Contractors and public works departments clear grass, brush and young trees on road, rail and river banks that are too steep for a tractor and dangerous on foot. They need a remote-controlled tracked slope mower with a 36 kW Stage V diesel and a mulching head on a front lift. The operator stands off the slope with a handset.

The machine travels on a trailer, passes field gates without its tool, and is craned out when stuck. Other tools must fit the same lift and be changed in the field. It works in mud, dust and chaff, at up to 35 °C. Dealers service it with ordinary workshop tools.

Dealers sell it from a catalogue, 150 a year, at about €75,000. Direct cost should stay below €40,000. The maker is a farm-machinery firm with general metalworking, machining, coating and assembly shops. Regional suppliers offer castings, forgings, mouldings, rubber, hydraulics, electronics and heat treatment.

| Need | Target or limit |
|---|---|
| Slope, worked across or climbed | 55° |
| Cutting width | at least 1,100 mm |
| Wood mulched | to 120 mm thick |
| Push against standing stems | 8 kN |
| Tool mass; clearance under raised tool | to 470 kg; at least 400 mm |
| Width without tool; with mulcher on trailer | 1,500 mm; 1,850 mm |
| Length; height, tool lowered | 4.0 m; 1.4 m |
| Mass with mulcher | 2,000 kg |
| Mean ground pressure | 30 kPa |
| Travel speed | at least 7 km/h |
| Full-power running per fill | at least 2 h |
| Radio range; stop function | 150 m; EN ISO 13849-1, PL d |
| Crane lift | two points, 9.5 kN each |

## Design

**What 55 degrees demands**

At 2,000 kg the pull down the slope is 2,000 × 9.81 × sin 55° = 16.1 kN. The tracks must climb against it and the brakes must hold it. Across the slope, the centre of gravity may lie no higher than the half width over the tracks divided by tan 55°. The oil must also stay away from the tank's vent at that lean.

**A wide stance that still passes a gate**

A fixed narrow undercarriage, 655 mm from the middle to a track's outer edge, allows a centre of gravity only 459 mm high. A fixed wide one, at 905 mm, allows 634 mm but cannot pass a 1,500 mm gate. So each track slides out 250 mm.

Each track frame has two 69.8 mm beams running in sleeves across the hull. If left and right beams shared one line, each would have to stop at the middle when narrowed, and only 90 mm would remain in the sleeve when widened. I stagger them lengthwise, which leaves 392 mm. The rearing estimate below puts the centre of gravity about 800 mm ahead of the sprocket axis. With 2,000 kg on the right track, its front beam, at 680 mm, then takes (800 − 200) / 480 = 1.25 times the weight: 24.5 kN at 419 mm from the bush, which is 10.3 kN m or about 380 MPa. The beams are therefore 42CrMo4, hard chromed, and run on acetal bushes behind wipers.

A 50 mm cylinder on each side gives 29 kN, against the 16.1 kN slope pull.

**Tracks and drive**

The contact length is 1,214 mm. Tracks 280 mm wide give 2,000 × 9.81 / (2 × 1.214 × 0.28) = 28.9 kPa. Tracks 230 mm wide would give 35 kPa.

The sprocket works at a radius of 172 mm. Rolling resistance, taken as a tenth of the load on the tracks, adds 0.1 × 2,000 × 9.81 × cos 55° = 1.1 kN to the slope's 16.1 kN, so a long climb asks 17.2 × 0.172 / 2 = 1.48 kN m of each drive. One rated at 1,300 N m would fall 12% short. The bought motor and gearbox gives 1,500 N m continuously and 1,800 N m at peak, so the pair pulls 17.4 kN and 20.9 kN. The spring brake holds 60 × 33 = 1,980 N m at each hub, 23 kN for both. At 740°/s the machine travels at 8 km/h.

The tensioner's 40 mm cylinder at 80 bar pushes with 10 kN. Its accumulator is precharged to 175 bar, which is 22 kN. That is just above the 20.9 kN that a peak pull puts on the idler, so only a stone or stump drives the idler back.

**Lifting the tool**

A 470 kg tool at 1,187 mm from the pivot needs 5.5 kN m. Two 50 mm cylinders at 200 bar push with 39 kN each. Their lever is 190 mm at the bottom and 214 mm at the top, so the least moment is 14.9 kN m. One cylinder would leave only 1.4 times the static load, with nothing for a head stuck in brush. The cylinder lugs stand on a 15 mm plate that reaches both hull sides.

The head hangs on two hooks that line up its six M16 bolts. A multi-coupler parts the hoses, so a tool can be changed in the field.

**Cutting and pushing over**

A shaft from the engine would have to follow a lift that swings 36.5°, so the head has its own hydraulic motor. Mounted on the rotor's end, that motor would stand more than 220 mm outside the side plate, among uncut stems. A three-rib belt takes 122 mm, with the motor inside the head.

Twenty-six teeth, 50 mm wide at 48 mm pitch, cut 1,250 mm. They stand 25 mm above the limiter rings, which caps the bite. The motor gives 120 N m, 145 at peak. At 2,670 rpm the rated torque is 33.6 kW, almost the whole engine before oil losses, so heavy wood must be fed slowly.

The front flap's cylinder has its shortest lever, 39 mm, when raised. At the 100 bar relief it still gives 190 N m, against about 40 N m of flap weight.

The push bar is 50 × 50 × 8 tube. With 8 kN at mid-span the moment is 8 × 1.28 / 4 = 2.56 kN m. Tilted at 16°, the tube reaches about 200 MPa. A 3 mm wall would reach about 390 MPa, above the yield of S355.

**Plate, tube and no dedicated tooling**

At 150 a year and €40,000, press tools and foundry patterns would be spread over few machines. Hull, track frames, lift and head are S355 plate and box tube, laser cut, folded or sawn, then welded. This asks for flat pieces, constant bend lines and fitted holes 0.3 mm over size. One inner frame plate serves both tracks because it has holes for both beam positions. Rotor shell, limiter rings, tooth holders and skid runners are 450 HB wear steel. The hood is 2 mm DC01 with straight folds. Pins, stubs, rollers and housings are turned. The lift's pivot bosses and the idler bosses are bored after welding. Oil tank, cooler and roll bar are bolted between two welded walls, so they are 1 mm short of each and shimmed.

**Engine, oil and chaff**

Engine, pumps, motors, cylinders, cooler and radio are catalogue units. Two 20 cc pumps drive the tracks and a 30 cc pump the rotor, all in closed circuits. A 6 cc gear pump feeds cylinders and fan. At full speed the fan takes about 11 of its 15 l/min, so cylinders slow when the fan runs hard.

The 47 l oil tank runs full under a 380 mm dome. Hot oil stands 190 mm up it. At 55° it climbs another 67 × tan 55° = 96 mm at the wall, which stays inside the dome.

The fan reverses to blow chaff off, and the screen behind the cooler lifts out between the top rails.

**Hoses that move, wires that stop**

Track hoses lie in a steel tray fixed to each travel motor. The tray slides through a window in the hull as the track moves, and a free loop inside takes up the 250 mm. Tool hoses rise from the hood's front corner in a spiral wrap, with slack for the lift.

Two relays in series feed every pump and valve solenoid. Each has its own loop through the stop button and the receiver. If either opens, the pumps centre, the brakes close and the engine stops.

**Building and reaching it**

The welded hull first receives the widening cylinders, then complete track units from the sides. Tanks and the engine with its pumps go in from above, then cooler, cage, roll bar and lift. The finished head is hung on next, and at the end doors and hood close the bay. For service, the doors open on rubber latches and the hood on latches and two screws, rails come off with hand levers, a belly hatch reaches the drains, and a plate on each track frame opens to the tensioner.

**Check against the brief**

Two changes required below are not yet in the model: more hold for the tracks, and the drive cut-out worked by the load on the push bar.

- Slope 55°: missed on grip. Holding takes tan 55° = 1.43 times the load on the tracks; handbooks give about 0.9 on firm earth. Spikes or a winch line must be added and their hold worked out, as must the centre of gravity's height, against the 634 mm above and, for climbing, 800 / tan 55° = 560 mm. Then to be tested for tipping, grip, rolling resistance, engine lubrication and the load on the front beams. By calculation, long climbs at 2,000 kg take 1.48 of the 1.5 kN m that each travel drive gives continuously; if rolling resistance exceeds 0.12 of the load, the drives must be geared lower. The peak stays at 1,800 N m, or the pull would drive the idlers back. Drives of this rating may be dearer, and heavier than the 38 kg each in the mass estimate.
- Cutting width: met, 1,250 mm. When widened, the tracks run entirely outside the cut and press down standing growth. How to keep stems there from tilting the machine is still to be settled.
- Wood of 120 mm: to be tested.
- Push of 8 kN: missed until the machine is kept from rearing. The bar is at about 200 MPa; the complete frame is to be tested. I estimate that the machine rears at about 13 kN, with the bar at about 325 MPa, little below yield. The tracks can pull 20.9 kN and so tip it over backwards, and uphill far less push is enough: before release, the forward drive must be made to cut out by the load on the push bar, before the nose lifts, at a limit above 8 kN on the level and lower the steeper the climb. Still to be worked out are a sensor that reads a stem anywhere along the bar, the limit for each angle of climb, from the weighed machine's centre of gravity, and how fast the drive must stop. This is to be tested on the level and on a 55° bank.
- Tool of 470 kg: lifting moment met over the whole travel; the welded frame is to be tested. Clearance met, about 550 mm under the skids.
- Width: met, 1,340 mm over the lashing loops without tool, and 1,639 mm with the mulcher.
- Length and height: met, at most 3.53 m, with the lift down and the flap partly shut, and 1.23 m.
- Mass: estimated at 1,810 kg, to be weighed.
- Ground pressure: met, 28.9 kPa at the mass limit.
- Speed: met by calculation, 8 km/h.
- Running time: about 28 l at 10.7 l/h (36 kW at 250 g/kWh) gives 2.6 h; to be tested.
- Radio range: the receiver's rating, 150 m, only equals the limit; to be tested on the machine, and if short, the antenna must rise above the hoop. PL d for the whole stop circuit: to be calculated to EN ISO 13849-1, then validated.
- Crane lift: the eyes are rated 3,200 kg each; roll bar and bolts are to be proof-loaded.
- Cooling at 35 °C, and work in mud, dust and chaff: to be tested.
- Service: screws have hexagon or socket heads for ordinary tools; access is to be tried on the first machine.
- Cost: not costed; to be added up from suppliers' quotes and the maker's own shop hours before release. Plate work without dedicated tools, shared pieces and catalogue hydraulics serve it.

design.py (build123d, millimetres) builds the pieces and their assembly, and ends with product, the parts list, where each made piece names the folder of its shop programs. Its other words: bodies: what moves as one, the first standing still; joins: how the copies of a body hold; joints: a tree, each at 0 in the pose drawn; stops: copies that meet at the end of a range; loops: pins that close a linkage; couples: gears, screws, belts and cables; cables: drawn only; order: each copy with the way it comes from, and how far; show: about six seconds of the product at work; yearly: how many are made in a year; spec: the ratings, loads, sizes and flows of such a product; drives: what moves each axis; tools: tool points with their payload. Part 1 of 6:

FILE: design.py
"""Remote-controlled tracked slope mower, 36 kW diesel, with a forestry mulcher on its front lift.

x runs forward from the sprocket axis, y to the machine's left, z up from the ground."""

import math
from functools import cache

from build123d import *


HANDS = {"right": -1, "left": 1}
PITCH = {3: 0.5, 4: 0.7, 6: 1, 8: 1.25, 10: 1.5, 12: 1.75, 16: 2, 24: 3} | {14: 1.5, 22: 1.5, 27: 2}  # metric coarse threads, and the fine ones of ISO 6149 ports
CLEAR = {3: 3.2, 4: 4.5, 6: 6.6, 8: 9, 10: 11, 12: 13.5, 16: 17.5}  # clearance holes
FLANGE_HEAD = {6: (10, 6.6, 14.2), 8: (13, 8.1, 18), 10: (15, 9.2, 22.3), 12: (16, 11.5, 26.6), 16: (21, 14.4, 35)}  # DIN 6921: flats, height, flange
CAP_HEAD = {3: (5.5, 2.5), 4: (7, 3), 6: (10, 5), 8: (13, 6), 10: (16, 8), 12: (18, 10), 16: (24, 14)}  # ISO 4762: head, socket

FIT_UP = 0.3  # a cut hole is so much larger than what is welded into it
EDGE_BREAK = 0.3  # the chamfer on cut edges that lie open to the hand: milled, ground or tumbled, and drawn only on the skid runners
CLINCH_HOLE = 8.7  # for an M6 clinch nut
SHIM_T = 1  # what is bolted between two welded walls is so much short of each, and shimmed to suit

# ---- Track units: x and z as in the machine, v outward from the middle of the track
TRACK_Y, WIDEN = 765, 250  # middle of a widened track; stroke a side
TRACK_W, CARCASS, TREAD, TREAD_LUGS = 280, 26, 22, 35
TRACK_BASE = CARCASS + TREAD
GUIDE_V, GUIDE_H = (16, 38), 28  # guide lugs inside the track
SPROCKET_TEETH, SPROCKET_R, SPROCKET_T = 15, 159, 20
SPROCKET = (0, TRACK_BASE + SPROCKET_R)
ROLLER_R, ROLLER_W, ROLLER_WAIST = 70, 140, 78
ROLLERS = [(x, TRACK_BASE + ROLLER_R) for x in (340, 627, 914)]
TOP_ROLLER = (225, 382)
IDLER_R = 110
IDLER = (1214, TRACK_BASE + IDLER_R)
GROOVE_V = 42  # rollers and idler wheels run outside the guide lugs
FRAME_V, OUTER_T, INNER_T, EAR_T = 97, 8, 20, 20  # inner faces of the frame plates; their thicknesses
ROOF_REAR, ROOF_FRONT, ROOF_RISE = (360, 330), (1045, 225), 27
HATCH_T, HATCH_BOLTS = 4, [(240, 285), (482, 283), (482, 188), (235, 82)]
LOOP = (84, 44, 12, 20)  # lashing loop: span, height, rod, bend
TENSION_SLOPE, TENSION_STROKE, TENSION_OUT = 8, 80, 55  # so far out on a new track, which leaves 25 for its stretch
TENSION_PIN, BULKHEADS = -449, (-209, -388)  # along the slide, from the idler
TENSION_HOSE_HOLE = (505, 290)
ANCHOR_T, ANCHOR_SPAN = 20, (-65, 45)  # the plate that takes the track's pull, below and above the cylinder's axis
SERVICE_WINDOWS = [(262, 195, 345, 280), (414, 195, 468, 285)]  # under the hatch, either side of the anchor plate
SLIDE_H, GUIDE_PLAY, GUIDE_SIDE_PLAY, GUIDE_SPAN = 59, 1, 1.5, (-398, -160)
GUIDE_RAIL, GUIDE_CHEEK_T, GUIDE_NIPPLE = (44, 8), 6, (-335, -9)  # the nipple lies behind a hole of the outer plate
ROLLER_BEARING, IDLER_BEARING = (30, 62, 16, 40.4), (40, 68, 19, 52)  # 6206-2RS and 32008 X: bore, outside, width, over the inner ring
ROLLER_SEAL, IDLER_SEAL = (40, 62, 8), (50, 68, 8)
BEARING_GRIP, JOURNAL_GRIP = 0.01, 0.03  # interference of the undercarriage's bearings (k5, M7) and of the rotor bearings (n6)
ROLLER_SEAT, IDLER_SEAT, IDLER_BOSS, IDLER_HUB = 45, 13, 90, 55  # inner faces of the bearings; outer face of a wheel's hub
ROLLER_RING, IDLER_RING = ROLLER_SEAT + ROLLER_BEARING[2], IDLER_SEAT + IDLER_BEARING[2]  # outer faces of the bearings
IDLER_SHIM, IDLER_PLAY = (40, 50, 1), 0.05  # DIN 988, picked for each pair of bearings to leave this end play
DRIVE_PILOT, DRIVE_BOLTS, HUB_D, SPROCKET_BOLTS, CAP_BOLTS = 230, (8, 256), 180, (10, 204), (5, 150)  # count, bolt circle
HUB_END, CAP_T = 108, 22
BEAM_Z, BEAM_X = 236, {-1: (200, 680), 1: (310, 790)}  # staggered, so each beam runs right across the hull
BEAM_TUBE, BEAM_BORE, BEAM_L, SLEEVE_D, SLEEVE_WALL, SLEEVE_Y = 70, 46, 720, 100, 10, 340  # cold-drawn tubes
BEAM_D, SLEEVE_BORE = BEAM_TUBE - 0.2, SLEEVE_D - 2 * SLEEVE_WALL + 0.2  # as ground, and as honed
BUSH_BOLTS, BUSH_FLANGE, KEEPER_T, SLIDE_RING_L = (3, 90), 6, 4, 60
BUSH_D, WIPER_T, WIPER_GRIP, SLEEVE_CAP_T = 106, 3, 0.4, 6
PLUG_T, PLUG_SINK, BREATHER_R, NIPPLE_HOLE = 6, 4, 34, 24  # a beam's plug; a sleeve's breather, under its axis; the floor's hole under its nipple
MOTOR_BACK, PORT_BLOCK = 160, (-117, -75, -15, 75)  # the travel motor's port face, inward from the middle of the track
HOSE_X, HOSE_Z = (-100, -62, -29), 262  # two main hoses and the sleeve of small lines, at the motor
TRAY_X, TRAY_W, TRAY_T, TRAY_Z, TRAY_L, TRAY_WALL = -66, 116, 4, (190, 240, 284), 305, (18, 155)  # the hose guard: its flange's foot, floor and rim; its walls, from the motor
TRAY_BOLTS = [(TRAY_X + s * 26, SPROCKET[1]) for s in (-1, 1)]
WIDEN_X, WIDEN_HOLE, WIDEN_HOLE_Z = {-1: 543, 1: 447}, 82, BEAM_Z + 9  # the hole passes the cylinder with its ports

# ---- Cylinders with fork ends: bore, rod, tube, stroke, closed length, pin
WIDEN_RAM = (50, 25, 60, WIDEN, 450, 16)
TENSION_RAM = (40, 25, 50, TENSION_STROKE, 270, 16)
LIFT_RAM = (50, 30, 60, 135, 359, 25)
FLAP_RAM = (32, 20, 42, 170, 369, 16)
FORK = {16: (36, 50, 32), 25: (50, 60, 40)}  # by pin: eye, width, neck
CIRCLIP = {16: (15.2, 1), 25: (23.9, 1.2), 50: (47, 2)}  # DIN 471: groove, thickness
LUG_T, LUG_REACH, PIN_PLAY = 20, 55, 0.15

# ---- Hull
HULL_Y, HULL_T, BELLY = 324, 6, 175  # inner face of a side; ground clearance
HULL_OUT = HULL_Y + HULL_T
DECK_Z, HULL_REAR, HULL_FRONT = 547, -470, 850
LEDGE = [(HULL_REAR, DECK_Z), (-100, DECK_Z), (177, 652), (850, 510), (970, 545)]  # top of the hull sides and fenders
KEEL = [(HULL_REAR, DECK_Z), (HULL_REAR, 330), (-250, BELLY), (HULL_FRONT, BELLY), (HULL_FRONT, 340), (1000, 420)]
FENDER_Y, FENDER_T, BRACKET_T = 470, 6, 6
BUMPER, BUMPER_SIZE = (1025, 430), 50
CHIN_X, CHIN_Z, CHIN_T, CHIN_FOOT = 1053, 544, 3, 446  # laps the bumper's front, 20 ahead of the pumps, which swing on the engine's mounts
BELLY_WINDOW, BELLY_T, BELLY_BOLTS = (-215, -150, 125, 150), 5, [(x, y) for x in (-200, -45, 110) for y in (-165, 165)]
TRACK_HOSE_HOLE, TRACK_HOSE_WINDOW, LIFT_HOSE_HOLE = (TRAY_X, 262), (134, 62), (120, 120)  # in the sides, with its size; up the sloping front, and y
HOSE_CLAMP, CLAMP_Y, CLAMP_Z = (316, 30), HULL_Y - 17, (322, 347, 371)  # on each side: x and length; the three track lines in it
HOSE_CLAMP_BOLTS = [(HOSE_CLAMP[0], CLAMP_Z[0] - 20), (HOSE_CLAMP[0], CLAMP_Z[2] + 20)]
LOOM_HOLE, COOLER_HOLE, HEAD_HOLE, GROMMET, WINDOW_R = 50, 64, 120, (3, 4, 2), 12  # grommets: wall, lap, thickness of the lap
SMALL_GROMMET = (2, 1.5, 2)
CRANK_Z, FLYWHEEL_X, PUMP_BOLTS = 555, 530, (8, 333, 22.5)  # SAE 5 housing
TRACK_PORTS, TRACK_PORT_Y, INLET_PORT, PORT_DROP = {-1: (70, 120), 1: (192, 245)}, 35, 296, 88  # from the flywheel housing and the crank
TOOL_PORTS, CASE_PORT, PORT_SIDE = [(378, -30), (378, 30)], (215, 5), 85  # on top of the tool pump; on the right side
MOUNT_X, MOUNT_Y, BEARER_Z, MOUNT_H, FOOT_T = (40, 500), 230, 358, 45, 15
HEAD_Y, CANISTER_Z, CANISTER_BOLTS = 105, 365, [(230, 255), (400, 255)]  # pads on the cylinder head, from the crank
TANK_T, LID_T, BOSS_L, TANK_DOUBLER_T = 3, 5, 27, 6
OIL_TANK, OIL_AT = (390, 2 * (HULL_Y - SHIM_T - BOSS_L), 210), (-263, 0, 330)  # 47 l
FUEL_TANK = (262, 190, 600)
FUEL_AT = (706, HULL_Y - BOSS_L - TANK_DOUBLER_T - FUEL_TANK[1] / 2, 295)
OIL_BOLTS = [(x, z) for x in (-380, -120) for z in (380, 490)]
FUEL_BOLTS = [(x, z) for x in (620, 740) for z in (350, 480)]
OIL_FILLER, OIL_FILTER, FUEL_FILLER, FUEL_PORT = (95, 0), (110, 190), (24, -59), (-90, -55)  # on the lids
DOME, DOME_HOLE, BAFFLE_Y, FILLER_ROOM = (140, 3, 380), 30, 110, 130  # expansion dome on the centre line, 5.4 l: diameter, wall, height
OIL_PORT, OIL_DRAIN, CLEAN_OUT_XY = (75, 0), (75, -90), (75, -185)  # outlet and plug in the floor; the hand hole in the lid
CLEAN_OUT, CLEAN_OUT_BOLTS, GASKET_T = (170, 120), (6, 145), 2
FILTER_BOLTS, FILTER_HOLE, FILTER_FLANGE_T = (2, 110, 90), 72, 12
SHELF_Z, BATTERY, BATTERY_AT = CHIN_Z + CHIN_T, (207, 175, 190), (985, 202)  # in the nose, with only the hood over it
CLAMP_BOLTS, CLAMP_T, BATTERY_LID, BATTERY_LEDGE, BATTERY_POST = 127, 3, (-42, 84), (14, 19, 60), (75, -65)
COUPLER_AT, COUPLER_TILT, COUPLER_BOLTS = (903, 630), 7, [(922, 632), (980, 639)]
COUPLER, COUPLER_SEAT = (148, 60), 50  # length, and depth from the wall; under its bolts
MAIN_PORTS, SMALL_PORTS, DRAIN_PORT = [(COUPLER[0], -54, 28), (COUPLER[0], 54, 28)], [(COUPLER[0], -16, 16), (COUPLER[0], 16, 16)], (COUPLER[0], 0, 44)  # forward, up, out from the wall; the small ones are the flap's
MAIN_INLETS, SMALL_INLETS, INLET_L = [(22, -54, 36), (22, 54, 36)], [(62, -24, 18), (62, 24, 18), (45, 0, 22)], 16  # its elbows through the wall: forward, up, diameter
MAIN_FITTING, SMALL_FITTING, TRACK_FITTING = (27, 38, 165), (14, 20, 130), (22, 28, 130)  # ISO 6149 stud, ferrule, length
DRAIN_FITTING, DRAIN_HOSE, DRAIN_BEND = TRACK_FITTING, 20, 3.5  # the rotor motor's drain, DN12 to EN 854 2TE: outside, and least bend in diameters
COUPLER_PORTS = [*((p, MAIN_FITTING[0]) for p in MAIN_PORTS), *((p, SMALL_FITTING[0]) for p in SMALL_PORTS), (DRAIN_PORT, DRAIN_FITTING[0])]
ELBOW_DROP, ELBOW_L, TOOL_HOSE_R = 70, 110, 122  # a main hose's swept end, from its port and along the hose
VALVES, VALVES_DEEP, VALVE_BOLTS = (715, 655, 885, 775), 90, [(826, 757), (866, 673)]  # the valve block on the wall
BOX, BOX_AT, BOX_BOLTS, LID_BOLTS = (180, 130, 45), (700, 705), 100, (82, 57)  # controller box on the wall
GLANDS, GLAND_Z, SOCKET_Y = (-65, -39, -13, 13, 39, 65), 28, -34
BOARD, BOARD_HOLES, BOARD_Z = (148, 100, 1.6), (69, 45), 11
SUPPLY_SOCKET, SUPPLY_PEGS = (63, -32), [(-6.17, -2.33), (6.17, -2.33)]  # Molex Mega-Fit 76829
RECEIVER_AT, RECEIVER_BOLTS, UNIT_FOOT = (670, 852), 62, 5  # the foot keeps its screws' tips inside the 6 mm plate
ISOLATOR_X, ISOLATOR_BOLTS = -230, 32  # on the left fender
WALL_HOLES = [(654, 587), (716, 578), (790, 570)]  # for the looms

# ---- Roll bar, hood and doors
ARCH_X, ARCH_T, ARCH_TOP, ARCH_BOLTS = 555, 20, 1100, (455, 550)
LEG_Y, STAY_BOLTS, ARCH_LUG_T = HULL_Y - SHIM_T, [(615, 791), (660, 791)], 10  # the arch is stayed to a wall on each side
BEAM, EYE_Y, ARCH_GUSSET = (70, 40, 780), 185, (312, 25)  # a gusset's top in y, and its lean
LAMP_AT, LAMP_BOLTS = (-135, 1081), 82
BOW_X, BOW_T, BOW_BOLTS, BOW_SCREW_Y = (110, 525), 12, (480, 530), 200
SKIN_T, SKIN_R, VENT_T, VENT_LAP = 2, 25, 1.5, 12
SIDE_Y, SIDE_Z, SIDE_LEAN = 440, 560, 0.108  # the hood's side: y at that height, and its lean
CREASE_Z, CROWN = 922, (310, 1050)
HOOD_REAR, HOOD_SLOPE, DOOR_FRONT, COVER_REAR, COVER_Z = 570, 0.42, 543, 95, 1052
BROW, BROW_SLOPE, BROW_Y, CHEEK_FALL = 1180, 36, 215, 0.75
NOSE_CORNER, NOSE, NOSE_Z, NOSE_BOLTS = (970, 422), (1270, 150), 550, (60, 580)
DOOR_VENTS = {"rear": [(20, 152), (250, 168), (232, 338), (78, 332)], "front": [(318, 164), (472, 145), (458, 338), (305, 338)]}
SIDE_VENT = [(80, 72), (228, 42), (246, 128), (76, 245)]
TOP_VENTS = {"upper": [(95, 45), (265, 55), (225, 235), (100, 170)], "middle": [(345, 30), (465, 100), (455, 235), (335, 255)]}
FILLER_HOLE = (174, 130, 136)  # round the fuel cap, with room for fingers, in the left upper vent
DOOR_TOP, HOOK_AT, HOOK_DROP, HOOK_T = 48, 75, 30, 3  # down the slope from the crown
NOSE_VENT = [(515, -205), (600, -165), (600, 165), (515, 205)]
HANDLE_SPAN, DOOR_HANDLE, HOOD_HANDLE = 150, (205, 127), 165
LATCH_L, LATCH_FOOT, TAB_OFF, TAB_T = 125, 22, 8, 6
LATCHES = {"door rear": (-45, 3), "door front": (475, 12), "hood": (590, 12)}  # x on the fender, lean

# ---- Cooler and cage
COOLER_X, COOLER_Y, FAN_Z, FAN_D, FAN_BOLTS = (-533, -380), 365, 800, 400, (4, 460, 45)
COOLER_ARCH = [(COOLER_Y, DECK_Z + 6), (COOLER_Y, 1008), (268, 1106)]
COOLER_BOLTS, GUARD_BOLTS = [(-470, 620), (-470, 960)], [(-400, 650), (-400, 880)]
GUARD_FRONT, GUARD_TOP, TAIL_PIPE = 70, 1025, (0, 215)
ANTENNA_AT, COOLANT_CAP, COOLANT_HOLE = (-455, -200), (-465, 150), 110
COOLER_HALF, FOAM_X, FOAM_T = COOLER_Y - SHIM_T, -435, 20
SCREEN_T, SCREEN_TABS, SCREEN_SCREWS = 1.5, (-200, 200), [(-513, -45), (-513, 45)]
SCREEN_SLOT, SCREEN_COLUMNS, SCREEN_ROWS = (168, 4), (-176, 0, 176), range(590, 1024, 7)
SCREEN_X, SCREEN_Y, SCREEN_SEAT_Y = COOLER_X[0] - 1 - SCREEN_T, 335, 320  # its front face and half width, which passes between the top rails
OIL_WINDOW, OIL_HATCH_SCREWS = (-288, 614, -94, 838), [(-175, 592), (-175, 860)]  # in the guard's left side
SHROUD_HOLES = [(y, z) for y in (-300, 300) for z in (600, 940)]
CAGE_Y, CAGE_TUBE, POST_X, POST_W, CAGE_REAR = 400, 60, -580, 80, -980
CAGE_Z, DECK_FRONT, DECK_BOLTS = DECK_Z - FENDER_T - CAGE_TUBE / 2, -335, (-440, -370)
CAGE_FRONT, SILL_BOLTS, FENDER_GUSSETS = -125, (*DECK_BOLTS, -155), (-440, -165)
HOOP_KNEE, HOOP_TOP, CAGE_KNEE, STAY_SLOPE, GRILLE_Y = 1075, 1135, 820, 30, (-190, 0, 190)
CAGE_BAR_Z = CAGE_KNEE - 48
STOP_AT, STOP_BOLTS = (-900, 250), 42  # the stop button stands inside the cage, ahead of its upper cross bar
RAIL_Y, RAIL_Z, RAIL_TILT, RAIL_SPAN, RAIL_BOLTS, RAIL_TUBE = 370, 1085, 1.5, (-535, 515), (-410, 490), 50

# ---- Lift
PIVOT, PIVOT_D, ARM_Y, ARM_T, KEEPER_REACH = (825, 432), 30, 350, 20, 50
PIVOT_BOSS, PIVOT_BUSH, PIVOT_PIN = 60, 34, PIVOT_D - 0.05
DOUBLER_T, FRONT_DOUBLER_T, FRONT_DOUBLER_Z = 12, 15, (180, 331)
LIFT_RANGE, LIFT_RAM_Y, LIFT_RAM_Z, CROSS_X, CROSS_SIZE = (-6, 30.5), 230, 230, 1380, 80
TOOL_X, TOOL_T, TOOL_BOLTS = 1656, 16, [(y, z) for y in (-280, 0, 280) for z in (225, 375)]
TOOL_TOP, TOOL_HOOK_Y, TOOL_HOOK_T = 410, 200, 20

# ---- Head: x and z from the rotor's axis
ROTOR = (2000, 265)
CHEEK_Y, CHEEK_T = 680, 10  # inner face of a side plate
CHEEK_OUT = CHEEK_Y + CHEEK_T
CHAMBER_R, CHAMBER_T, CHAMBER_BEND, BACK_X, TOP_Z, SHELL_T = 205, 6, 40, -320, 448, 3
TOP_SLOPE = [(-140, TOP_Z), (62, 212)]
HOSE_HOLE, MOTOR_HATCH, HATCH_SCREWS = (90, -300), (112, -478), (85, 96)  # down the top shell's slope, and y
WRAP_D, WRAP_END, GAITER_COLLAR = 66, (-85, 475), 15  # the large spiral wrap ends upright over the hose hole
BOX_DRAINS, BOX_DRAIN = (40, 300, 380, 655), (-300, -228, 16)  # slots in the back box's floor, at both ends of each bay: y; x and width
BELT_ANGLE, BELT_L, PULLEY_D, PULLEY_Y, PULLEY_W, RIB_PITCH = 116, 1250, 160, 740, 63, 19  # SPB grooves
BELT_SPAN, BELT_SLACK, BELT_TAKE_UP = (BELT_L - math.pi * PULLEY_D) / 2, 40, 16  # slack to lay the belt on, after ISO 155
SLIDE_T, SLIDE_BOLTS, SLIDE_FOOT = 15, [(s, w) for s in (172, 252) for w in (-48, 48)], 138  # along and across the belt, inside its loop
JACK_AT, JACK_T, JACK_SEAT, JACK_SCREW = 257, 15, 306, 80
MOTOR_PILOT, MOTOR_BOLTS, MOTOR_PORT = 101.6, (4, 127, 45), (32, 450)  # SAE B four-bolt flange
COVER_R, COVER_FOOT, COVER_TOP, COVER_T, COVER_Y, COVER_POST = 100, -108, 484, 3, 809, 139
COVER_TABS, COVER_TAB_REACH = [(COVER_FOOT, 60, 180), (COVER_TOP, 0, 0)], 26  # along and across the belt, and the way that each points
HOUSING_PILOT, HOUSING_BOLTS, HOUSING_FLANGE, JOURNAL_D, JOURNAL_Y, SHAFT_D = 140, (6, 160), 15, 50, 698, 40
BEARING_FLOAT = 2  # the left rotor bearing is free by so much, to suit the welded housing's width
ROTOR_BEARING = (JOURNAL_D, 90, 28, 68)  # BS2-2210-2RS
SEAL, SEAL_GRIP = (55, 72, 8), 0.3  # DIN 3760, rubber cased
INNER_SEAL, INNER_SEAL_Y, STUB_NECK, LABYRINTH = (62, 90, 8), 685, 680, (124, 661)  # on the stub's shoulder, ground beyond its neck; the housing's collar round the stub's flange: bore and end
HOUSING_HUB, NIPPLE_ANGLE, COVER_HOLE = 120, 30, 22  # the nipple feeds the bearing's groove, on the right through a hole in the belt cover
KEY, KEY_Y, KEY_DEPTH = (12, 8, 36), 760, 5  # DIN 6885 A
DRUM_R, DRUM_Y, DISC_T, RING_R, TIP_R, BAR_ANGLE, BAR_T = 84, 643, 15, 150, 175, 20, 10
STUB_BOLTS, STUB_PILOT, STUB_FLANGE, STUB_FLANGE_D = (6, 96), 25, 12, 122
STUB_SEAT, SEAT_DEPTH, TRIM_HOLES = 128, 1, (4, 240, 50)
FIXTURE_HOLES = (2, 200, 5)  # hold a disc while its seat is cut
STUB_Y = DRUM_Y + DISC_T - SEAT_DEPTH
WEIGHT, WEIGHT_R, WEIGHT_ANGLE = (60, 10), 120, 101  # against the couple of the teeth's spiral
RIB_Y, RIB_T, RIB_TAB = 340, 8, (-5, 75)  # in line with the lift arms
SKIRT_Z, SKIRT_W = -108, 135
SHORT_RIB_W, SIDE_RIB_T, SIDE_RIB_H = 50, 5, (56, 42)  # ribs on the side plates: under the flange, and where two meet
FRONT_RIB, NOSE_RIB = ((47, 213), -64, 288), ((255, 127.5), -119, 177.5)  # start, direction, length; they meet in a V
TEETH, TOOTH_STEP, TOOTH_LEAD, TOOTH_TWIST = 26, 48, 34, 8
TOOTH, TOOTH_SEAT, TOOTH_BOLT, TOOTH_BEVEL, HOLDER_BACK = (22, 50), 112, 135, 40, 45
TOOTH_TIP = math.sqrt(TIP_R ** 2 - TOOTH[0] ** 2)
TOOTH_FOOT = 15  # the slant of its foot lets a tooth take its screw one way round only
SKID_BOLTS, SKID_T, SKID_W, SOLE_Z = [(-150, -168), (100, -165), (317, -57)], 8, 125, -230
RUNNER_TIP_R = 60
RUNNER = [(-326, -85), (-358, SOLE_Z, 102), (340, SOLE_Z, 222), (405, 20)]
LASHING_T, LASHING_BOLTS = 10, [(-311, 22), (-300, -8), (-311, -38)]  # clear of the top shell's seam
HINGE, HINGE_ROD, KNUCKLE_D, KNUCKLE_L, KNUCKLE_STEP = (110, 220), 20, 35, 146, 148.5
FLAP_RANGE, FLAP_Y, FLAP_T = 115, 668, 5  # shut, its cheeks lie on the stops
FLAP_EDGE, FLAP_STOP, FLAP_STOP_AT = [(163, 272), (166, 478)], (30, 40), 86  # a cheek's front edge; the stop, and its place along that edge
FLAP_FACE = [(123, 232), (158, 272), (160, 478), (192, 520)]
STRIP_W, STRIP_T, STRIP_BOLTS = 145, 8, (-600, -400, -200, 0, 200, 400, 600)
FLAP_ANCHOR, FLAP_PIN = (-205, 560), (68, 311)
PUSH_Y, PUSH_TUBE, PUSH_SLOPE, PUSH_BAR, PUSH_ARM, HORN_ANGLE, HORN_L, BRACE = 640, 50, 16, (335, 860), 345, 30, 100, 170
FRONT_FOOT, FRONT_KNEE, REAR_FOOT, REAR_KNEE = (72, 306), (-32, 715), (-170, 503), (-112, 767)
PUSH_WALL, PUSH_CORNER = 8, 10
JOINT_T = 6
REAR_LEG_W, REAR_LEG_L = 40, math.dist(REAR_FOOT, REAR_KNEE) + 50
KNEE_RELIEF = 110  # so much of a rear leg is milled a shim thinner, and goes between the joint plates with its coat on
CRUSH_TUBE = {12: (20, 14), 16: (25, 18)}  # by bolt: outside and bore of the sleeve that keeps a box tube from being crushed


# ---------------------------------------------------------------- Sketch helpers
def polar(r, angle, at=(0, 0)):
    return at[0] + r * math.cos(math.radians(angle)), at[1] + r * math.sin(math.radians(angle))


def heading(a, b):
    return math.degrees(math.atan2(b[1] - a[1], b[0] - a[0]))


def turned_by(points, angle, at=(0, 0)):
    """Points or corners turned about their origin, and moved to a place."""
    return [(*polar(p[1], angle + 90, polar(p[0], angle, at)), *p[2:]) for p in points]


def bolt_circle(count, diameter, start=0, at=(0, 0)):
    return [polar(diameter / 2, start + 360 * k / count, at) for k in range(count)]


def four(x, y):
    return [(-x, -y), (x, -y), (x, y), (-x, y)]


def each(points, size):
    """Gives each point a hole diameter, or each corner a radius."""
    return [(p[0], p[1], size) for p in points]


def rect(x0, y0, x1, y1, r=0):
    return each([(x0, y0), (x1, y0), (x1, y1), (x0, y1)], r)


def slot(a, b, width):
    return turned_by(rect(-width / 2, -width / 2, math.dist(a, b) + width / 2, width / 2, width / 2), heading(a, b), a)


def symmetric(half):
    """The corners of one half, from its foot to the middle, and their mirror image."""
    return [*half, *((-p[0], *p[1:]) for p in reversed(half))]


def wire(corners, closed=True):
    """Lines through corners (x, y) or (x, y, radius); a negative radius is a chamfer."""
    spots, marks = [Vector(*c[:2]) for c in corners], []
    for k, (corner, p) in enumerate(zip(corners, spots)):
        r = corner[2] if len(corner) > 2 and (closed or 0 < k < len(spots) - 1) else 0
        if not r:
            marks.append((p, None, p))
            continue
        a, b = (spots[k - 1] - p).normalized(), (spots[(k + 1) % len(spots)] - p).normalized()
        half = math.acos(a.dot(b)) / 2
        back = r / math.tan(half) if r > 0 else -r
        marks.append((p + a * back, p + (a + b).normalized() * (r / math.sin(half) - r) if r > 0 else None, p + b * back))
    edges = []
    for k, (start, crown, end) in enumerate(marks):
        if (end - start).length > 1e-6:
            edges.append(Edge.make_line(start, end) if crown is None else Edge.make_three_point_arc(start, crown, end))
        following = marks[(k + 1) % len(marks)][0]
        if (closed or k < len(marks) - 1) and (following - end).length > 1e-6:
            edges.append(Edge.make_line(end, following))
    return Wire(edges)


def circle(x, y, d):
    return Wire.make_circle(d / 2, Plane((x, y, 0)))


def outline(corners, holes=(), windows=()):
    """A sketch: corners, or the diameter of a disc, with holes (x, y, d) and windows (corners)."""
    rim = circle(0, 0, corners) if isinstance(corners, (int, float)) else wire(corners)
    face = Face(rim, [*(circle(*h) for h in holes), *(wire(w) for w in windows)])
    return face if face.normal_at().Z > 0 else -face


def shifted(points, gap, closed=False):
    """The line that runs a gap to the left of the given one."""
    out = []
    for k, p in enumerate(points):
        before = heading(points[k - 1], p) if closed or k else heading(p, points[1])
        after = heading(p, points[(k + 1) % len(points)]) if closed or k < len(points) - 1 else before
        turn = (after - before + 180) % 360 - 180
        out.append((*polar(gap / math.cos(math.radians(turn / 2)), before + turn / 2 + 90, p), turn))
    return out


def bent(points, t, r):
    """The section of a bent sheet: one skin, the thickness to its left (negative: right), the inside radius."""
    other, near, far = shifted(points, t), [], []
    for p, (x, y, turn) in zip(points, other):
        inside = p[2] if len(p) > 2 else r
        radii = (0, 0) if abs(turn) < 1e-6 else (inside + abs(t), inside) if turn * t > 0 else (inside, inside + abs(t))
        near.append((p[0], p[1], radii[0]))
        far.append((x, y, radii[1]))
    return outline(near + far[::-1])


def upright(t):
    """The sketch plane (x, z) of something t thick that is centred on y = 0."""
    return Plane.XZ.offset(-t / 2)


def across(t):
    """The sketch plane (y, z) of something t thick that is centred on x = 0."""
    return Plane.YZ.offset(-t / 2)


def flat(t):
    return Plane.XY.offset(-t / 2)


def turning(corners):
    """The half section (radius, z) of a round piece."""
    return Plane.XZ * outline(corners)


def aim(at, way, x=None):
    """A place whose z points along a way."""
    return Plane(at, x_dir=x or ((0, 1, 0) if abs(Vector(way).normalized().X) > 0.9 else (1, 0, 0)), z_dir=way).location


def tapped(d, depth):
    """The room of a blind tapped hole under z = 0: thread, core hole and drill point."""
    core, floor = round(d - PITCH[d] + 0.01, 1) / 2, depth + 3 * PITCH[d]
    return Solid.revolve(turning([(0, 0), (d / 2, 0), (d / 2, -depth), (core, -depth), (core, -floor), (0, -floor - 0.6 * core)]), 360, Axis.Z)


def block(x0, x1, y0, y1, z0, z1, r=0):
    """A block with rounded upright edges, for the outsides of bought units."""
    return Solid.extrude(Plane.XY.offset(z0) * outline(rect(x0, y0, x1, y1, r)), (0, 0, z1 - z0))


def rod(a, b, d):
    way = Vector(b) - Vector(a)
    return Solid.make_cylinder(d / 2, way.length, Plane(a, z_dir=way))


def box_tube(w, h, wall, length, start=0, end=0, holes=(), corner=None):
    """A length of box tube along z, w wide in x, with mitred ends and holes (z, d) along y."""
    r = corner or 2 * wall
    with BuildPart() as tube:
        extrude(Plane.XY.offset(-w) * outline(rect(-w / 2, -h / 2, w / 2, h / 2, r), windows=[rect(wall - w / 2, wall - h / 2, w / 2 - wall, h / 2 - wall, r - wall)]), length + 2 * w)
        for z, angle, keep in ((0, start, Keep.TOP), (length, end, Keep.BOTTOM)):
            split(bisect_by=Plane((0, 0, z), z_dir=(-math.tan(math.radians(angle)), 0, 1)), keep=keep)
        for z, d in holes:
            extrude(upright(2 * h) * outline(d).moved(Pos(0, z)), 2 * h, mode=Mode.SUBTRACT)
    return tube.part


def round_tube(d, bore, length):
    with BuildPart() as tube:
        extrude(flat(length) * outline(d, [(0, 0, bore)]), length)
    return tube.part


def on_line(line, x):
    """Height and slope (degrees) of a line of points at x."""
    a, b = next((a, b) for a, b in zip(line, line[1:]) if a[0] <= x <= b[0])
    return a[1] + (b[1] - a[1]) * (x - a[0]) / (b[0] - a[0]), heading(a, b)


# ---------------------------------------------------------------- Standard parts
def make_flange_bolt(d, length):
    flats, height, flange = FLANGE_HEAD[d]
    with BuildPart() as bolt:
        revolve(turning([(0, -length), (d / 2, -length, -0.6), (d / 2, 0), (flange / 2, 0), (flange / 2, 0.15 * d), (flats / 2 - 0.5, 0.3 * d), (0, 0.3 * d)]), Axis.Z)
        extrude(outline(bolt_circle(6, flats / math.cos(math.pi / 6))), height)
    return bolt.part


def make_cap_screw(d, length):
    head, socket = CAP_HEAD[d]
    with BuildPart() as screw:
        revolve(turning([(0, -length), (d / 2, -length, -0.05 * d), (d / 2, 0), (head / 2, 0), (head / 2, d, -0.08 * d), (0, d)]), Axis.Z)
        extrude(Plane.XY.offset(d) * outline(bolt_circle(6, socket / math.cos(math.pi / 6))), -0.55 * d, mode=Mode.SUBTRACT)
    return screw.part


def make_flange_nut(d):
    flats, _, flange = FLANGE_HEAD[d]
    with BuildPart() as nut:
        extrude(outline(flange - 0.5), 0.15 * d)
        extrude(outline(bolt_circle(6, max(flats, 1.5 * d) / math.cos(math.pi / 6))), d)
        extrude(outline(d), d, mode=Mode.SUBTRACT)
    return nut.part


def make_jam_nut():
    with BuildPart() as nut:
        extrude(outline(bolt_circle(6, 20.8), [(0, 0, 12)]), 6)
    return nut.part


def make_clinch_nut():
    with BuildPart() as nut:
        revolve(turning([(3, -0.9), (CLINCH_HOLE / 2, -0.9), (CLINCH_HOLE / 2, 0), (5.5, 0), (5.5, 4), (3, 4)]), Axis.Z)
    return nut.part


def make_grease_nipple():
    """DIN 71412 A, M6."""
    with BuildPart() as nipple:
        revolve(turning([(0, -5.5), (3, -5.5, -0.5), (3, 0), (2.4, 0), (2.4, 5.5), (3.25, 7.5), (2, 10), (0, 10)]), Axis.Z)
        extrude(outline(bolt_circle(6, 8)), 3)
    return nipple.part


def make_breather():
    """A sintered filter plug, M10."""
    with BuildPart() as plug:
        revolve(turning([(2.5, -6), (5, -6, -0.6), (5, 0), (5.5, 0), (5.5, 9, -1), (0, 9), (0, 6), (2.5, 6)]), Axis.Z)
        extrude(outline(bolt_circle(6, 15), [(0, 0, 5)]), 5)
    return plug.part


def make_shim():
    """Slotted, so that it slips over a started bolt."""
    half, gap = 13, CLEAR[12]
    with BuildPart() as leaf:
        extrude(outline([(-half, -half, 2), (half, -half, 4), (half, half, 4), (-half, half, 2), (-half, gap / 2), (gap / 2, gap / 2, gap / 2), (gap / 2, -gap / 2, gap / 2), (-half, -gap / 2)]), SHIM_T)
    return leaf.part


def make_large_shim():
    with BuildPart() as ring:
        extrude(outline(40, [(0, 0, CLEAR[16])]), SHIM_T)
    return ring.part


def make_idler_shim():
    bore, outside, t = IDLER_SHIM
    with BuildPart() as ring:
        extrude(outline(outside, [(0, 0, bore + 0.1)]), t)
    return ring.part


def rubber_seal(sizes):
    return spacer(sizes[0], sizes[1] + SEAL_GRIP, sizes[2])


def make_bearing_ring(sizes, inner):
    bore, outside, width, middle = sizes

    def raceway(r, play):
        return [(r, 0.25 * width + play), (r - 2, 0.25 * width + play), (r - 2, 0.75 * width - play), (r, 0.75 * width - play)]

    with BuildPart() as ring:
        if inner:
            revolve(turning([(bore / 2, 0, -1), (middle / 2, 0), *raceway(middle / 2, 0), (middle / 2, width), (bore / 2, width, -1)]), Axis.Z)
        else:  # with the rolling parts, which run in the inner ring's raceway, and the seals
            seal, land = middle / 2 + 0.1, (outside + middle) / 4 + 1
            revolve(turning([(seal, 0.3), (land, 0.3), (land, 0), (outside / 2, 0, -1), (outside / 2, width, -1), (land, width), (land, width - 0.3), (seal, width - 0.3), *raceway(seal, 0.1)[::-1]]), Axis.Z)
    return ring.part


def make_circlip(inside, outside, t):
    with BuildPart() as clip:
        extrude(outline(outside, [(0, 0, inside)]), t)
        extrude(outline(rect(0, -0.1 * inside, outside, 0.1 * inside)), t, mode=Mode.SUBTRACT)
    return clip.part


def grommet(d, t, length=0, blind=False, sizes=GROMMET):
    """Lines a hole, or a window of that length, in a sheet from z = 0 to t."""
    wall, lap, thick = sizes

    def rim(width):
        return each(four((length + width - d) / 2, width / 2), WINDOW_R + (width - d) / 2) if length else width

    with BuildPart() as ring:
        extrude(outline(rim(d)), t)
        extrude([Plane.XY.offset(z) * outline(rim(d + 2 * lap)) for z in (-thick, t)], thick)
        extrude(Plane.XY.offset(-thick) * outline(rim(d - 2 * wall)), t + thick * (2 - blind), mode=Mode.SUBTRACT)
    return ring.part


def make_loom_grommet():
    return grommet(LOOM_HOLE, HULL_T)


def make_track_hose_grommet():
    return grommet(TRACK_HOSE_WINDOW[1], HULL_T, TRACK_HOSE_WINDOW[0])


def make_hull_plug():
    return grommet(WIDEN_HOLE, HULL_T, blind=True)


def make_cooler_grommet():
    return grommet(COOLER_HOLE, BRACKET_T)


def make_cover_plug():
    return grommet(COVER_HOLE, COVER_T, blind=True, sizes=SMALL_GROMMET)


def make_head_grommet():
    """Its gaiter rises from the slope, and its collar grips the spiral wrap; x down the slope."""
    wall, _, thick = GROMMET
    (x, z), = turned_by([(WRAP_END[0] - TOP_SLOPE[0][0], WRAP_END[1] - TOP_SLOPE[0][1])], -SLOPE_ANGLE, (-HOSE_HOLE[0], 0))
    foot = SHELL_T + thick
    with BuildPart() as gaiter:
        add(grommet(HEAD_HOLE, SHELL_T))
        for bore, mode in ((0, Mode.ADD), (2 * wall, Mode.SUBTRACT)):
            rings = [Pos(x * t, 0, foot + (z - foot) * t) * Rot(0, SLOPE_ANGLE * t, 0) * outline(HEAD_HOLE + (WRAP_D + 2 * wall - HEAD_HOLE) * t - bore) for t in (0, 0.5, 1)]
            loft(rings, mode=mode)
            extrude(rings[-1], GAITER_COLLAR, mode=mode)
    return gaiter.part


def fork(pin, x, way):
    """A cylinder's fork end at x, its neck toward one side."""
    eye, width, neck = FORK[pin]
    with BuildPart() as end:
        extrude(upright(width) * outline([(x - way * eye / 2, -eye / 2, eye / 2), (x + way * (neck + 8), -eye / 2), (x + way * (neck + 8), eye / 2), (x - way * eye / 2, eye / 2, eye / 2)], [(x, 0, pin)]), width)
        extrude(upright(LUG_T + 1) * outline(rect(x - neck, -eye, x + neck, eye)), LUG_T + 1, mode=Mode.SUBTRACT)
    return end.part


def ram_stations(ram):
    """From the rear pin: start of the barrel, floor of its bore, start of the gland, end of the barrel."""
    stroke, closed, pin = ram[3:]
    start = FORK[pin][2] + 8
    return start, start + 14, start + 14 + 30 + stroke, closed - start - 6


def make_barrel(ram):
    """Along x from the rear pin; the ports face +z."""
    bore, shaft, tube, _, _, pin = ram
    start, floor, gland, end = ram_stations(ram)
    with BuildPart() as barrel:
        add(fork(pin, 0, 1))
        add([rod((x, 0, 0), (x, 0, tube / 2 + 10), 22) for x in (floor + 2, gland)] + [rod((floor, 0, tube / 2 + 4), (gland, 0, tube / 2 + 4), 10)])  # ports, and the pipe to the rod side
        add(rod((start, 0, 0), (end, 0, 0), tube))
        add([rod((floor, 0, 0), (gland, 0, 0), bore), rod((gland, 0, 0), (end, 0, 0), shaft + 0.2)], mode=Mode.SUBTRACT)
    return barrel.part


def make_piston_rod(ram):
    """In the barrel's coordinates, closed."""
    bore, shaft, _, _, closed, pin = ram
    start, floor, _, _ = ram_stations(ram)
    with BuildPart() as piston:
        add([rod((floor, 0, 0), (floor + 30, 0, 0), bore - 0.2), rod((floor, 0, 0), (closed - start, 0, 0), shaft)])
        add(fork(pin, closed, -1))
    return piston.part


def make_pin(d):
    """Head on z = 0, circlip groove behind the fork."""
    grip, (groove, clip), r = FORK[d][1] + 0.5, CIRCLIP[d], (d - PIN_PLAY) / 2
    with BuildPart() as pin:
        revolve(turning([(0, 4), (d / 2 + 4, 4, -0.5), (d / 2 + 4, 0), (r, 0), (r, -grip), (groove / 2, -grip), (groove / 2, -grip - clip - 0.1), (r, -grip - clip - 0.1), (r, -grip - 5, -1), (0, -grip - 5)]), Axis.Z)
    return pin.part


def make_small_pin():
    return make_pin(16)


def make_lift_ram_pin():
    return make_pin(25)


def make_lug(pin, foot=(-32, 32), root=0):
    """Welded on its foot at x = root, the pin at x = LUG_REACH."""
    tip = FORK[pin][0] / 2 + 3
    with BuildPart() as lug:
        extrude(upright(LUG_T) * outline([(root, foot[0]), (LUG_REACH, -tip), (LUG_REACH + tip, -tip, tip - 2), (LUG_REACH + tip, tip, tip - 2), (LUG_REACH, tip), (root, foot[1])], [(LUG_REACH, 0, pin)]), LUG_T)
    return lug.part


def make_small_lug():
    return make_lug(16)


def make_lift_lug():
    return make_lug(25)


def make_lift_anchor():
    """Stands on the doubler of the hull's front."""
    return make_lug(25, (-40, 88), FRONT_DOUBLER_T)


# ---------------------------------------------------------------- Track units
WHEELS = [(SPROCKET, SPROCKET_R), (IDLER, IDLER_R), (TOP_ROLLER, ROLLER_R)]  # what the track wraps, counter-clockwise
TENSION_ANCHOR = TENSION_PIN - TENSION_RAM[4] - TENSION_OUT
WIDEN_RAM_L = WIDEN_RAM[4] + WIDEN
WIDEN_ANCHOR = TRACK_Y - FRAME_V - INNER_T - LUG_REACH - WIDEN_RAM_L  # y of the left cylinder's pin in the hull
ROOF_SLOPE = heading(ROOF_REAR, ROOF_FRONT)
MOTOR_THREADS = [*((x, s * (HOSE_Z - SPROCKET[1]), TRACK_FITTING[0]) for x in HOSE_X[:2] for s in (-1, 1)), *((x, 0, 10) for x, _ in TRAY_BOLTS)]  # a pair of ports for either hand; the lower one is plugged


def wraps(wheels):
    """For each wheel of a belt: centre, radius, and the angles at which the belt meets and leaves it."""
    leave = [heading(a, b) - math.degrees(math.acos((ra - rb) / math.dist(a, b))) for (a, ra), (b, rb) in zip(wheels, wheels[1:] + wheels[:1])]
    return [(c, r, leave[k - 1], leave[k - 1] + (leave[k] - leave[k - 1]) % 360) for k, (c, r) in enumerate(wheels)]


def loop(wheels, lift):
    """The closed line that runs round the wheels, so far above their rims."""
    arcs = [[(*polar(r + lift, a, c), 0) for a in (meet, (meet + leave) / 2, leave)] for c, r, meet, leave in wraps(wheels)]
    return Wire([e for k, arc in enumerate(arcs) for e in (Edge.make_line(arcs[k - 1][2], arc[0]), Edge.make_three_point_arc(*arc))])


def track_stations(count=None):
    """Places on the track's inner face (z outward, x along it): evenly spaced, or at the sprocket's pitch."""
    runs, turns, cord = [], wraps(WHEELS), CARCASS / 2
    for (c, r, meet, leave), (c2, r2, _, _) in zip(turns, turns[1:] + turns[:1]):
        runs += [(math.radians(leave - meet) * (r + cord), c, r, meet, True), (math.dist(polar(r, leave, c), polar(r2, leave, c2)), c, r, leave, False)]
    total = sum(run[0] for run in runs)
    step = total / count if count else 2 * math.pi * (SPROCKET_R + cord) / SPROCKET_TEETH
    count, places = round(total / step), []
    for k in range(-(count // 2), count - count // 2):
        s = (runs[0][0] + k * step) % total  # the middle one, k = 0, lies under the sprocket
        for length, c, r, angle, curved in runs:
            if s <= length:
                angle += math.degrees(s / (r + cord)) if curved else 0
                x, z = polar(0 if curved else s, angle + 90, polar(r, angle, c))
                places.append(Pos(x, 0, z) * Rot(0, 90 - angle, 0))
                break
            s -= length
    return places


def tread_lug(side):
    """One arm of the chevron: drafted flanks, and a shoulder that falls to the track's edge."""
    def section(v, x, height):
        return Plane.XZ.offset(-side * v) * wire([(x - 22, CARCASS - 8), (x + 22, CARCASS - 8), (x + 11, height), (x - 11, height)])
    return Solid.make_loft([section(15, 22, TRACK_BASE + 3), section(75, -6, TRACK_BASE + 3), section(118, -12, TRACK_BASE + 3), section(TRACK_W / 2 - 1, -14, CARCASS + 6)], ruled=True)


def make_rubber_track():
    links, lugs = track_stations(), track_stations(2 * TREAD_LUGS)
    guides = [Solid.extrude(Plane.XZ.offset(-v) * outline([(-17, 6), (-9, -GUIDE_H), (9, -GUIDE_H), (17, 6)]), (0, GUIDE_V[1] - GUIDE_V[0], 0)) for v in (GUIDE_V[0], -GUIDE_V[1])]
    arms = [tread_lug(side) for side in (-1, 1)]
    with BuildPart() as track:
        extrude(upright(TRACK_W) * Face(loop(WHEELS, CARCASS), [loop(WHEELS, 0)]), TRACK_W, dir=(0, -1, 0))
        add([place * arms[k % 2] for k, place in enumerate(lugs)] + [place * guide for place in links for guide in guides], clean=False)
        add([place * block(-20, 20, -13, 13, -8, CARCASS + 1) for place in links], clean=False, mode=Mode.SUBTRACT)  # windows for the sprocket's teeth
        extrude(upright(2 * TRACK_W) * Face(loop(WHEELS, TRACK_BASE + 20), [loop(WHEELS, TRACK_BASE)]), 2 * TRACK_W, dir=(0, -1, 0), clean=False, mode=Mode.SUBTRACT)
    return track.part


def make_sprocket():
    root = SPROCKET_R * (1 / math.cos(math.radians(5.4)))
    tooth = [(*polar(root - 0.7, -6.6), 3), (SPROCKET_R + 21, -8, 5), (SPROCKET_R + 21, 8, 5), (*polar(root - 0.7, 6.6), 3)]
    rim = [c for k in range(SPROCKET_TEETH) for c in turned_by(tooth, 360 * k / SPROCKET_TEETH - 90)]
    with BuildPart() as sprocket:
        extrude(upright(SPROCKET_T) * outline(rim, [(0, 0, HUB_D + 0.6), *each(bolt_circle(*SPROCKET_BOLTS), CLEAR[12])]), SPROCKET_T)
    return sprocket.part

def make_travel_motor():
    """The fixed part of the travel drive, z outward from the middle of the track."""
    seat, (x0, y0, x1, y1) = -FRAME_V - INNER_T, PORT_BLOCK
    with BuildPart() as motor:
        revolve(turning([(0, -MOTOR_BACK), (70, -MOTOR_BACK, -6), (70, seat - 14), (140, seat - 14), (140, seat), (DRIVE_PILOT / 2 - 0.5, seat), (DRIVE_PILOT / 2 - 0.5, -85), (100, -75), (100, -42), (0, -42)]), Axis.Z)
        add(block(x0, x1, y0, y1, -MOTOR_BACK, seat - 14, 6))  # port block with the brake valve; its ports face the hull
        add([rod((x, y, -MOTOR_BACK), (x, y, 20 - MOTOR_BACK), d) for x, y, d in MOTOR_THREADS], mode=Mode.SUBTRACT)
        extrude([Plane.XY.offset(seat) * outline(CLEAR[12]).moved(Pos(*p)) for p in bolt_circle(*DRIVE_BOLTS)], -14, mode=Mode.SUBTRACT)
    return motor.part


def make_hose_guard():
    """A tray under the track's hoses that goes in and out of the hull with them; y from the travel motor toward the hull."""
    (foot, floor, rim), (near, far), r = TRAY_Z, TRAY_WALL, 2 * TRAY_T
    width = TRAY_W - 2 * (r + TRAY_T)
    with BuildPart() as tray:
        extrude(across(width) * bent([(0, foot), (0, floor + TRAY_T), (TRAY_L, floor + TRAY_T)], -TRAY_T, r), width)
        extrude(Plane.XZ.offset(-far) * bent(symmetric([(-TRAY_W / 2, rim), (-TRAY_W / 2, floor)]), TRAY_T, r), far - near)
        extrude(across(TRAY_W) * outline([(far - 40, rim), (far, rim - 22), (far, rim)]), TRAY_W, mode=Mode.SUBTRACT)  # lead-in for the hull's window
        extrude([Plane.XZ * outline(CLEAR[10]).moved(Pos(x - TRAY_X, z)) for x, z in TRAY_BOLTS], -TRAY_T, mode=Mode.SUBTRACT)
    return tray.part


def make_travel_hub():
    """The turning part: gearbox drum with the sprocket's flange."""
    seat = -SPROCKET_T / 2
    with BuildPart() as hub:
        revolve(turning([(0, -41.5), (100, -41.5), (100, seat - 22), (113, seat - 22), (113, seat), (HUB_D / 2, seat), (HUB_D / 2, HUB_END, -2), (0, HUB_END)]), Axis.Z)
        extrude(Plane.XY.offset(HUB_END) * outline(bolt_circle(6, 22)), 14)  # oil plug
        add([rod((*p, seat), (*p, seat - 22), 12) for p in bolt_circle(*SPROCKET_BOLTS)] + [rod((*p, HUB_END), (*p, HUB_END - 24), 12) for p in bolt_circle(*CAP_BOLTS)], mode=Mode.SUBTRACT)
    return hub.part


def make_hub_cap():
    with BuildPart() as cap:
        revolve(turning([(15, 0), (114, 0, -1), (114, CAP_T, -6), (56, CAP_T), (48, 10), (15, 10)]), Axis.Z)
        extrude([outline(CLEAR[12]).moved(Pos(*p)) for p in bolt_circle(*CAP_BOLTS)], CAP_T, mode=Mode.SUBTRACT)
    return cap.part


def make_outer_frame_plate():
    rim = [(75, 90), (120, 62, 20), (975, 62, 40), (1035, 120, 60), ROOF_FRONT, ROOF_REAR, (75, 320)]
    drops = [each([(x - 14, z - 12), (x + 12, z - 16), (x + 16, z + 26)], 5) for x, z in ((876, 196), (912, 166), (866, 156))]
    with BuildPart() as plate:
        extrude(upright(OUTER_T) * outline(rim, each(ROLLERS, CLEAR[16]) + each(HATCH_BOLTS, 8), [*(rect(*window, 15) for window in SERVICE_WINDOWS), each([(765, 76), (795, 76), (745, 152), (730, 152)], 5), *drops]), OUTER_T)
        extrude(upright(OUTER_T) * outline(240).moved(Pos(*SPROCKET)), OUTER_T, mode=Mode.SUBTRACT)
    return plate.part


def make_inner_frame_plate():
    x, z = SPROCKET
    rim = [(x - 148, z - 148, 147), (975, z - 148, 40), (1035, 120, 60), (1045, 258, 10), (ROOF_REAR[0], 364, 30), (x - 148, z + 148, 147)]
    beams = [(b, BEAM_Z, BEAM_D + FIT_UP) for pair in BEAM_X.values() for b in pair]
    with BuildPart() as plate:
        extrude(upright(INNER_T) * outline(rim, [(x, z, DRIVE_PILOT), *each(bolt_circle(*DRIVE_BOLTS, at=SPROCKET), 12), *each(ROLLERS, CLEAR[16]), *beams, (*TENSION_HOSE_HOLE, 36)]), INNER_T)
    return plate.part


def make_frame_roof():
    length = math.dist(ROOF_REAR, ROOF_FRONT)
    with BuildPart() as roof:
        extrude(across(length) * bent([(-FRAME_V, ROOF_RISE), (63, ROOF_RISE), (FRAME_V + 4, 0)], 4, 6), length)
    return roof.part


def make_roller_ear():
    x = HATCH_BOLTS[0][0] - TOP_ROLLER[0]
    relief = [(x - 10, -100), (x - 10, -87, 8), (x + 10, -87, 8), (x + 10, -100)]  # for the tip of a hatch bolt
    with BuildPart() as ear:
        extrude(upright(EAR_T) * outline([(-40, -100, 4), *relief, (55, -100, 4), (36, 34, 25), (-32, 34, 25)], [(0, 0, CLEAR[16])]), EAR_T)
    return ear.part


def bulkhead_rim():
    return [(-FRAME_V, -45), (FRAME_V, -45), (FRAME_V, 45, -20), (-FRAME_V, 45, -20)]


def make_bulkhead():
    w, t = GUIDE_RAIL
    with BuildPart() as plate:
        extrude(across(OUTER_T) * outline(bulkhead_rim(), windows=[four((w + FIT_UP) / 2, (SLIDE_H + GUIDE_PLAY + FIT_UP) / 2 + t)]), OUTER_T)
    return plate.part


def make_anchor_plate():
    """Both ends are welded all round to the frame plates."""
    with BuildPart() as plate:
        extrude(across(ANCHOR_T) * outline(rect(-FRAME_V, ANCHOR_SPAN[0], FRAME_V, ANCHOR_SPAN[1])), ANCHOR_T)
    return plate.part


def make_idler_guide():
    """Roof or floor of a box that is welded from the outside, so that the slide bears on flats."""
    w, t = GUIDE_RAIL
    with BuildPart() as rail:
        extrude(flat(t) * outline(rect(GUIDE_SPAN[0], -w / 2, GUIDE_SPAN[1], w / 2)), t)
    return rail.part


def make_guide_cheek():
    half = (SLIDE_H + GUIDE_PLAY) / 2
    with BuildPart() as cheek:
        extrude(upright(GUIDE_CHEEK_T) * outline(rect(GUIDE_SPAN[0], -half, GUIDE_SPAN[1], half), [(*GUIDE_NIPPLE, 6)]), GUIDE_CHEEK_T)
    return cheek.part


def make_idler_slide():
    half, eye = SLIDE_H / 2, IDLER_BOSS / 2 + 17
    with BuildPart() as slide:
        extrude(upright(LUG_T) * outline([(TENSION_PIN - 22, -half, 15), (-85, -half, 20), (-42, -eye, 30), (eye, -eye, eye - 2), (eye, eye, eye - 2), (-42, eye, 30), (-85, half, 20), (TENSION_PIN - 22, half, 15)], [(0, 0, IDLER_BOSS + FIT_UP), (TENSION_PIN, 0, 16)]), LUG_T)
    return slide.part


def bearing_bore(bearing, seat, end):
    """The inside of a shell with a seal and a bearing behind each end face, from z = end to -end."""
    r = (bearing[1] - BEARING_GRIP) / 2
    return [(r, end, -1), (r, seat), (r - 3, seat), (r - 3, -seat), (r, -seat), (r, -end, -1)]


def make_idler_boss():
    end = GROOVE_V - 1
    with BuildPart() as boss:
        revolve(turning([(IDLER_BOSS / 2, -end, -1), (IDLER_BOSS / 2, end, -1), *bearing_bore(IDLER_BEARING, IDLER_SEAT - IDLER_PLAY / 2, end)]), Axis.Z)
    return boss.part


def wheel_shaft(bearing, seat, end, thread):
    """Shoulders for two bearings, and a tapped hole in each end."""
    r = (bearing[0] + BEARING_GRIP) / 2
    with BuildPart() as shaft:
        revolve(turning([(0, -end), (r, -end, -0.8), (r, -seat), (r + 3, -seat), (r + 3, seat), (r, seat), (r, end, -0.8), (0, end)]), Axis.Z)
        add([aim((0, 0, s * end), (0, 0, s)) * tapped(thread, 2 * thread + 2) for s in (-1, 1)], mode=Mode.SUBTRACT)
    return shaft.part


def make_idler_axle():
    """Its collar and a shim on each side of it set the play of the tapered bearings, which stand back to back."""
    return wheel_shaft(IDLER_BEARING, IDLER_SEAT - IDLER_SHIM[2], IDLER_HUB - 1, 16)


def make_roller_shaft():
    return wheel_shaft(ROLLER_BEARING, ROLLER_SEAT, FRAME_V - SHIM_T - 0.5, 16)


def make_top_roller_shaft():
    return wheel_shaft(ROLLER_BEARING, ROLLER_SEAT, FRAME_V - EAR_T - SHIM_T - 0.5, 16)


def make_idler_wheel():
    """z from the middle of the track; the hub's nose bears on the bearing's inner ring, and carries the seal."""
    nose, bore, face = IDLER_SEAL[0] / 2, IDLER_BEARING[0] / 2 + 0.03, 78
    with BuildPart() as wheel:
        revolve(turning([(bore, IDLER_RING, -0.8), (nose, IDLER_RING, -0.8), (nose, GROOVE_V), (IDLER_R, GROOVE_V, -2), (IDLER_R, face, -2), (IDLER_R - 10, face), (IDLER_R - 18, IDLER_HUB), (bore, IDLER_HUB)]), Axis.Z)
    return wheel.part


def make_idler_washer():
    with BuildPart() as washer:
        extrude(outline(60, [(0, 0, CLEAR[16])]), OUTER_T)
    return washer.part


def make_track_roller():
    end, waist = ROLLER_W / 2, ROLLER_WAIST / 2
    with BuildPart() as roller:
        revolve(turning([(ROLLER_R, -end, -2), (ROLLER_R, -GROOVE_V), (waist, -GROOVE_V), (waist, GROOVE_V), (ROLLER_R, GROOVE_V), (ROLLER_R, end, -2), *bearing_bore(ROLLER_BEARING, ROLLER_SEAT, end)]), Axis.Z)
    return roller.part


def spacer(bore, d, length):
    with BuildPart() as sleeve:
        revolve(turning([(bore / 2, 0, -0.5), (d / 2, 0, -0.5), (d / 2, length, -0.5), (bore / 2, length, -0.5)]), Axis.Z)
    return sleeve.part


def make_roller_spacer():
    return spacer(ROLLER_BEARING[0] + 0.2, ROLLER_SEAL[0], FRAME_V - SHIM_T - ROLLER_RING)
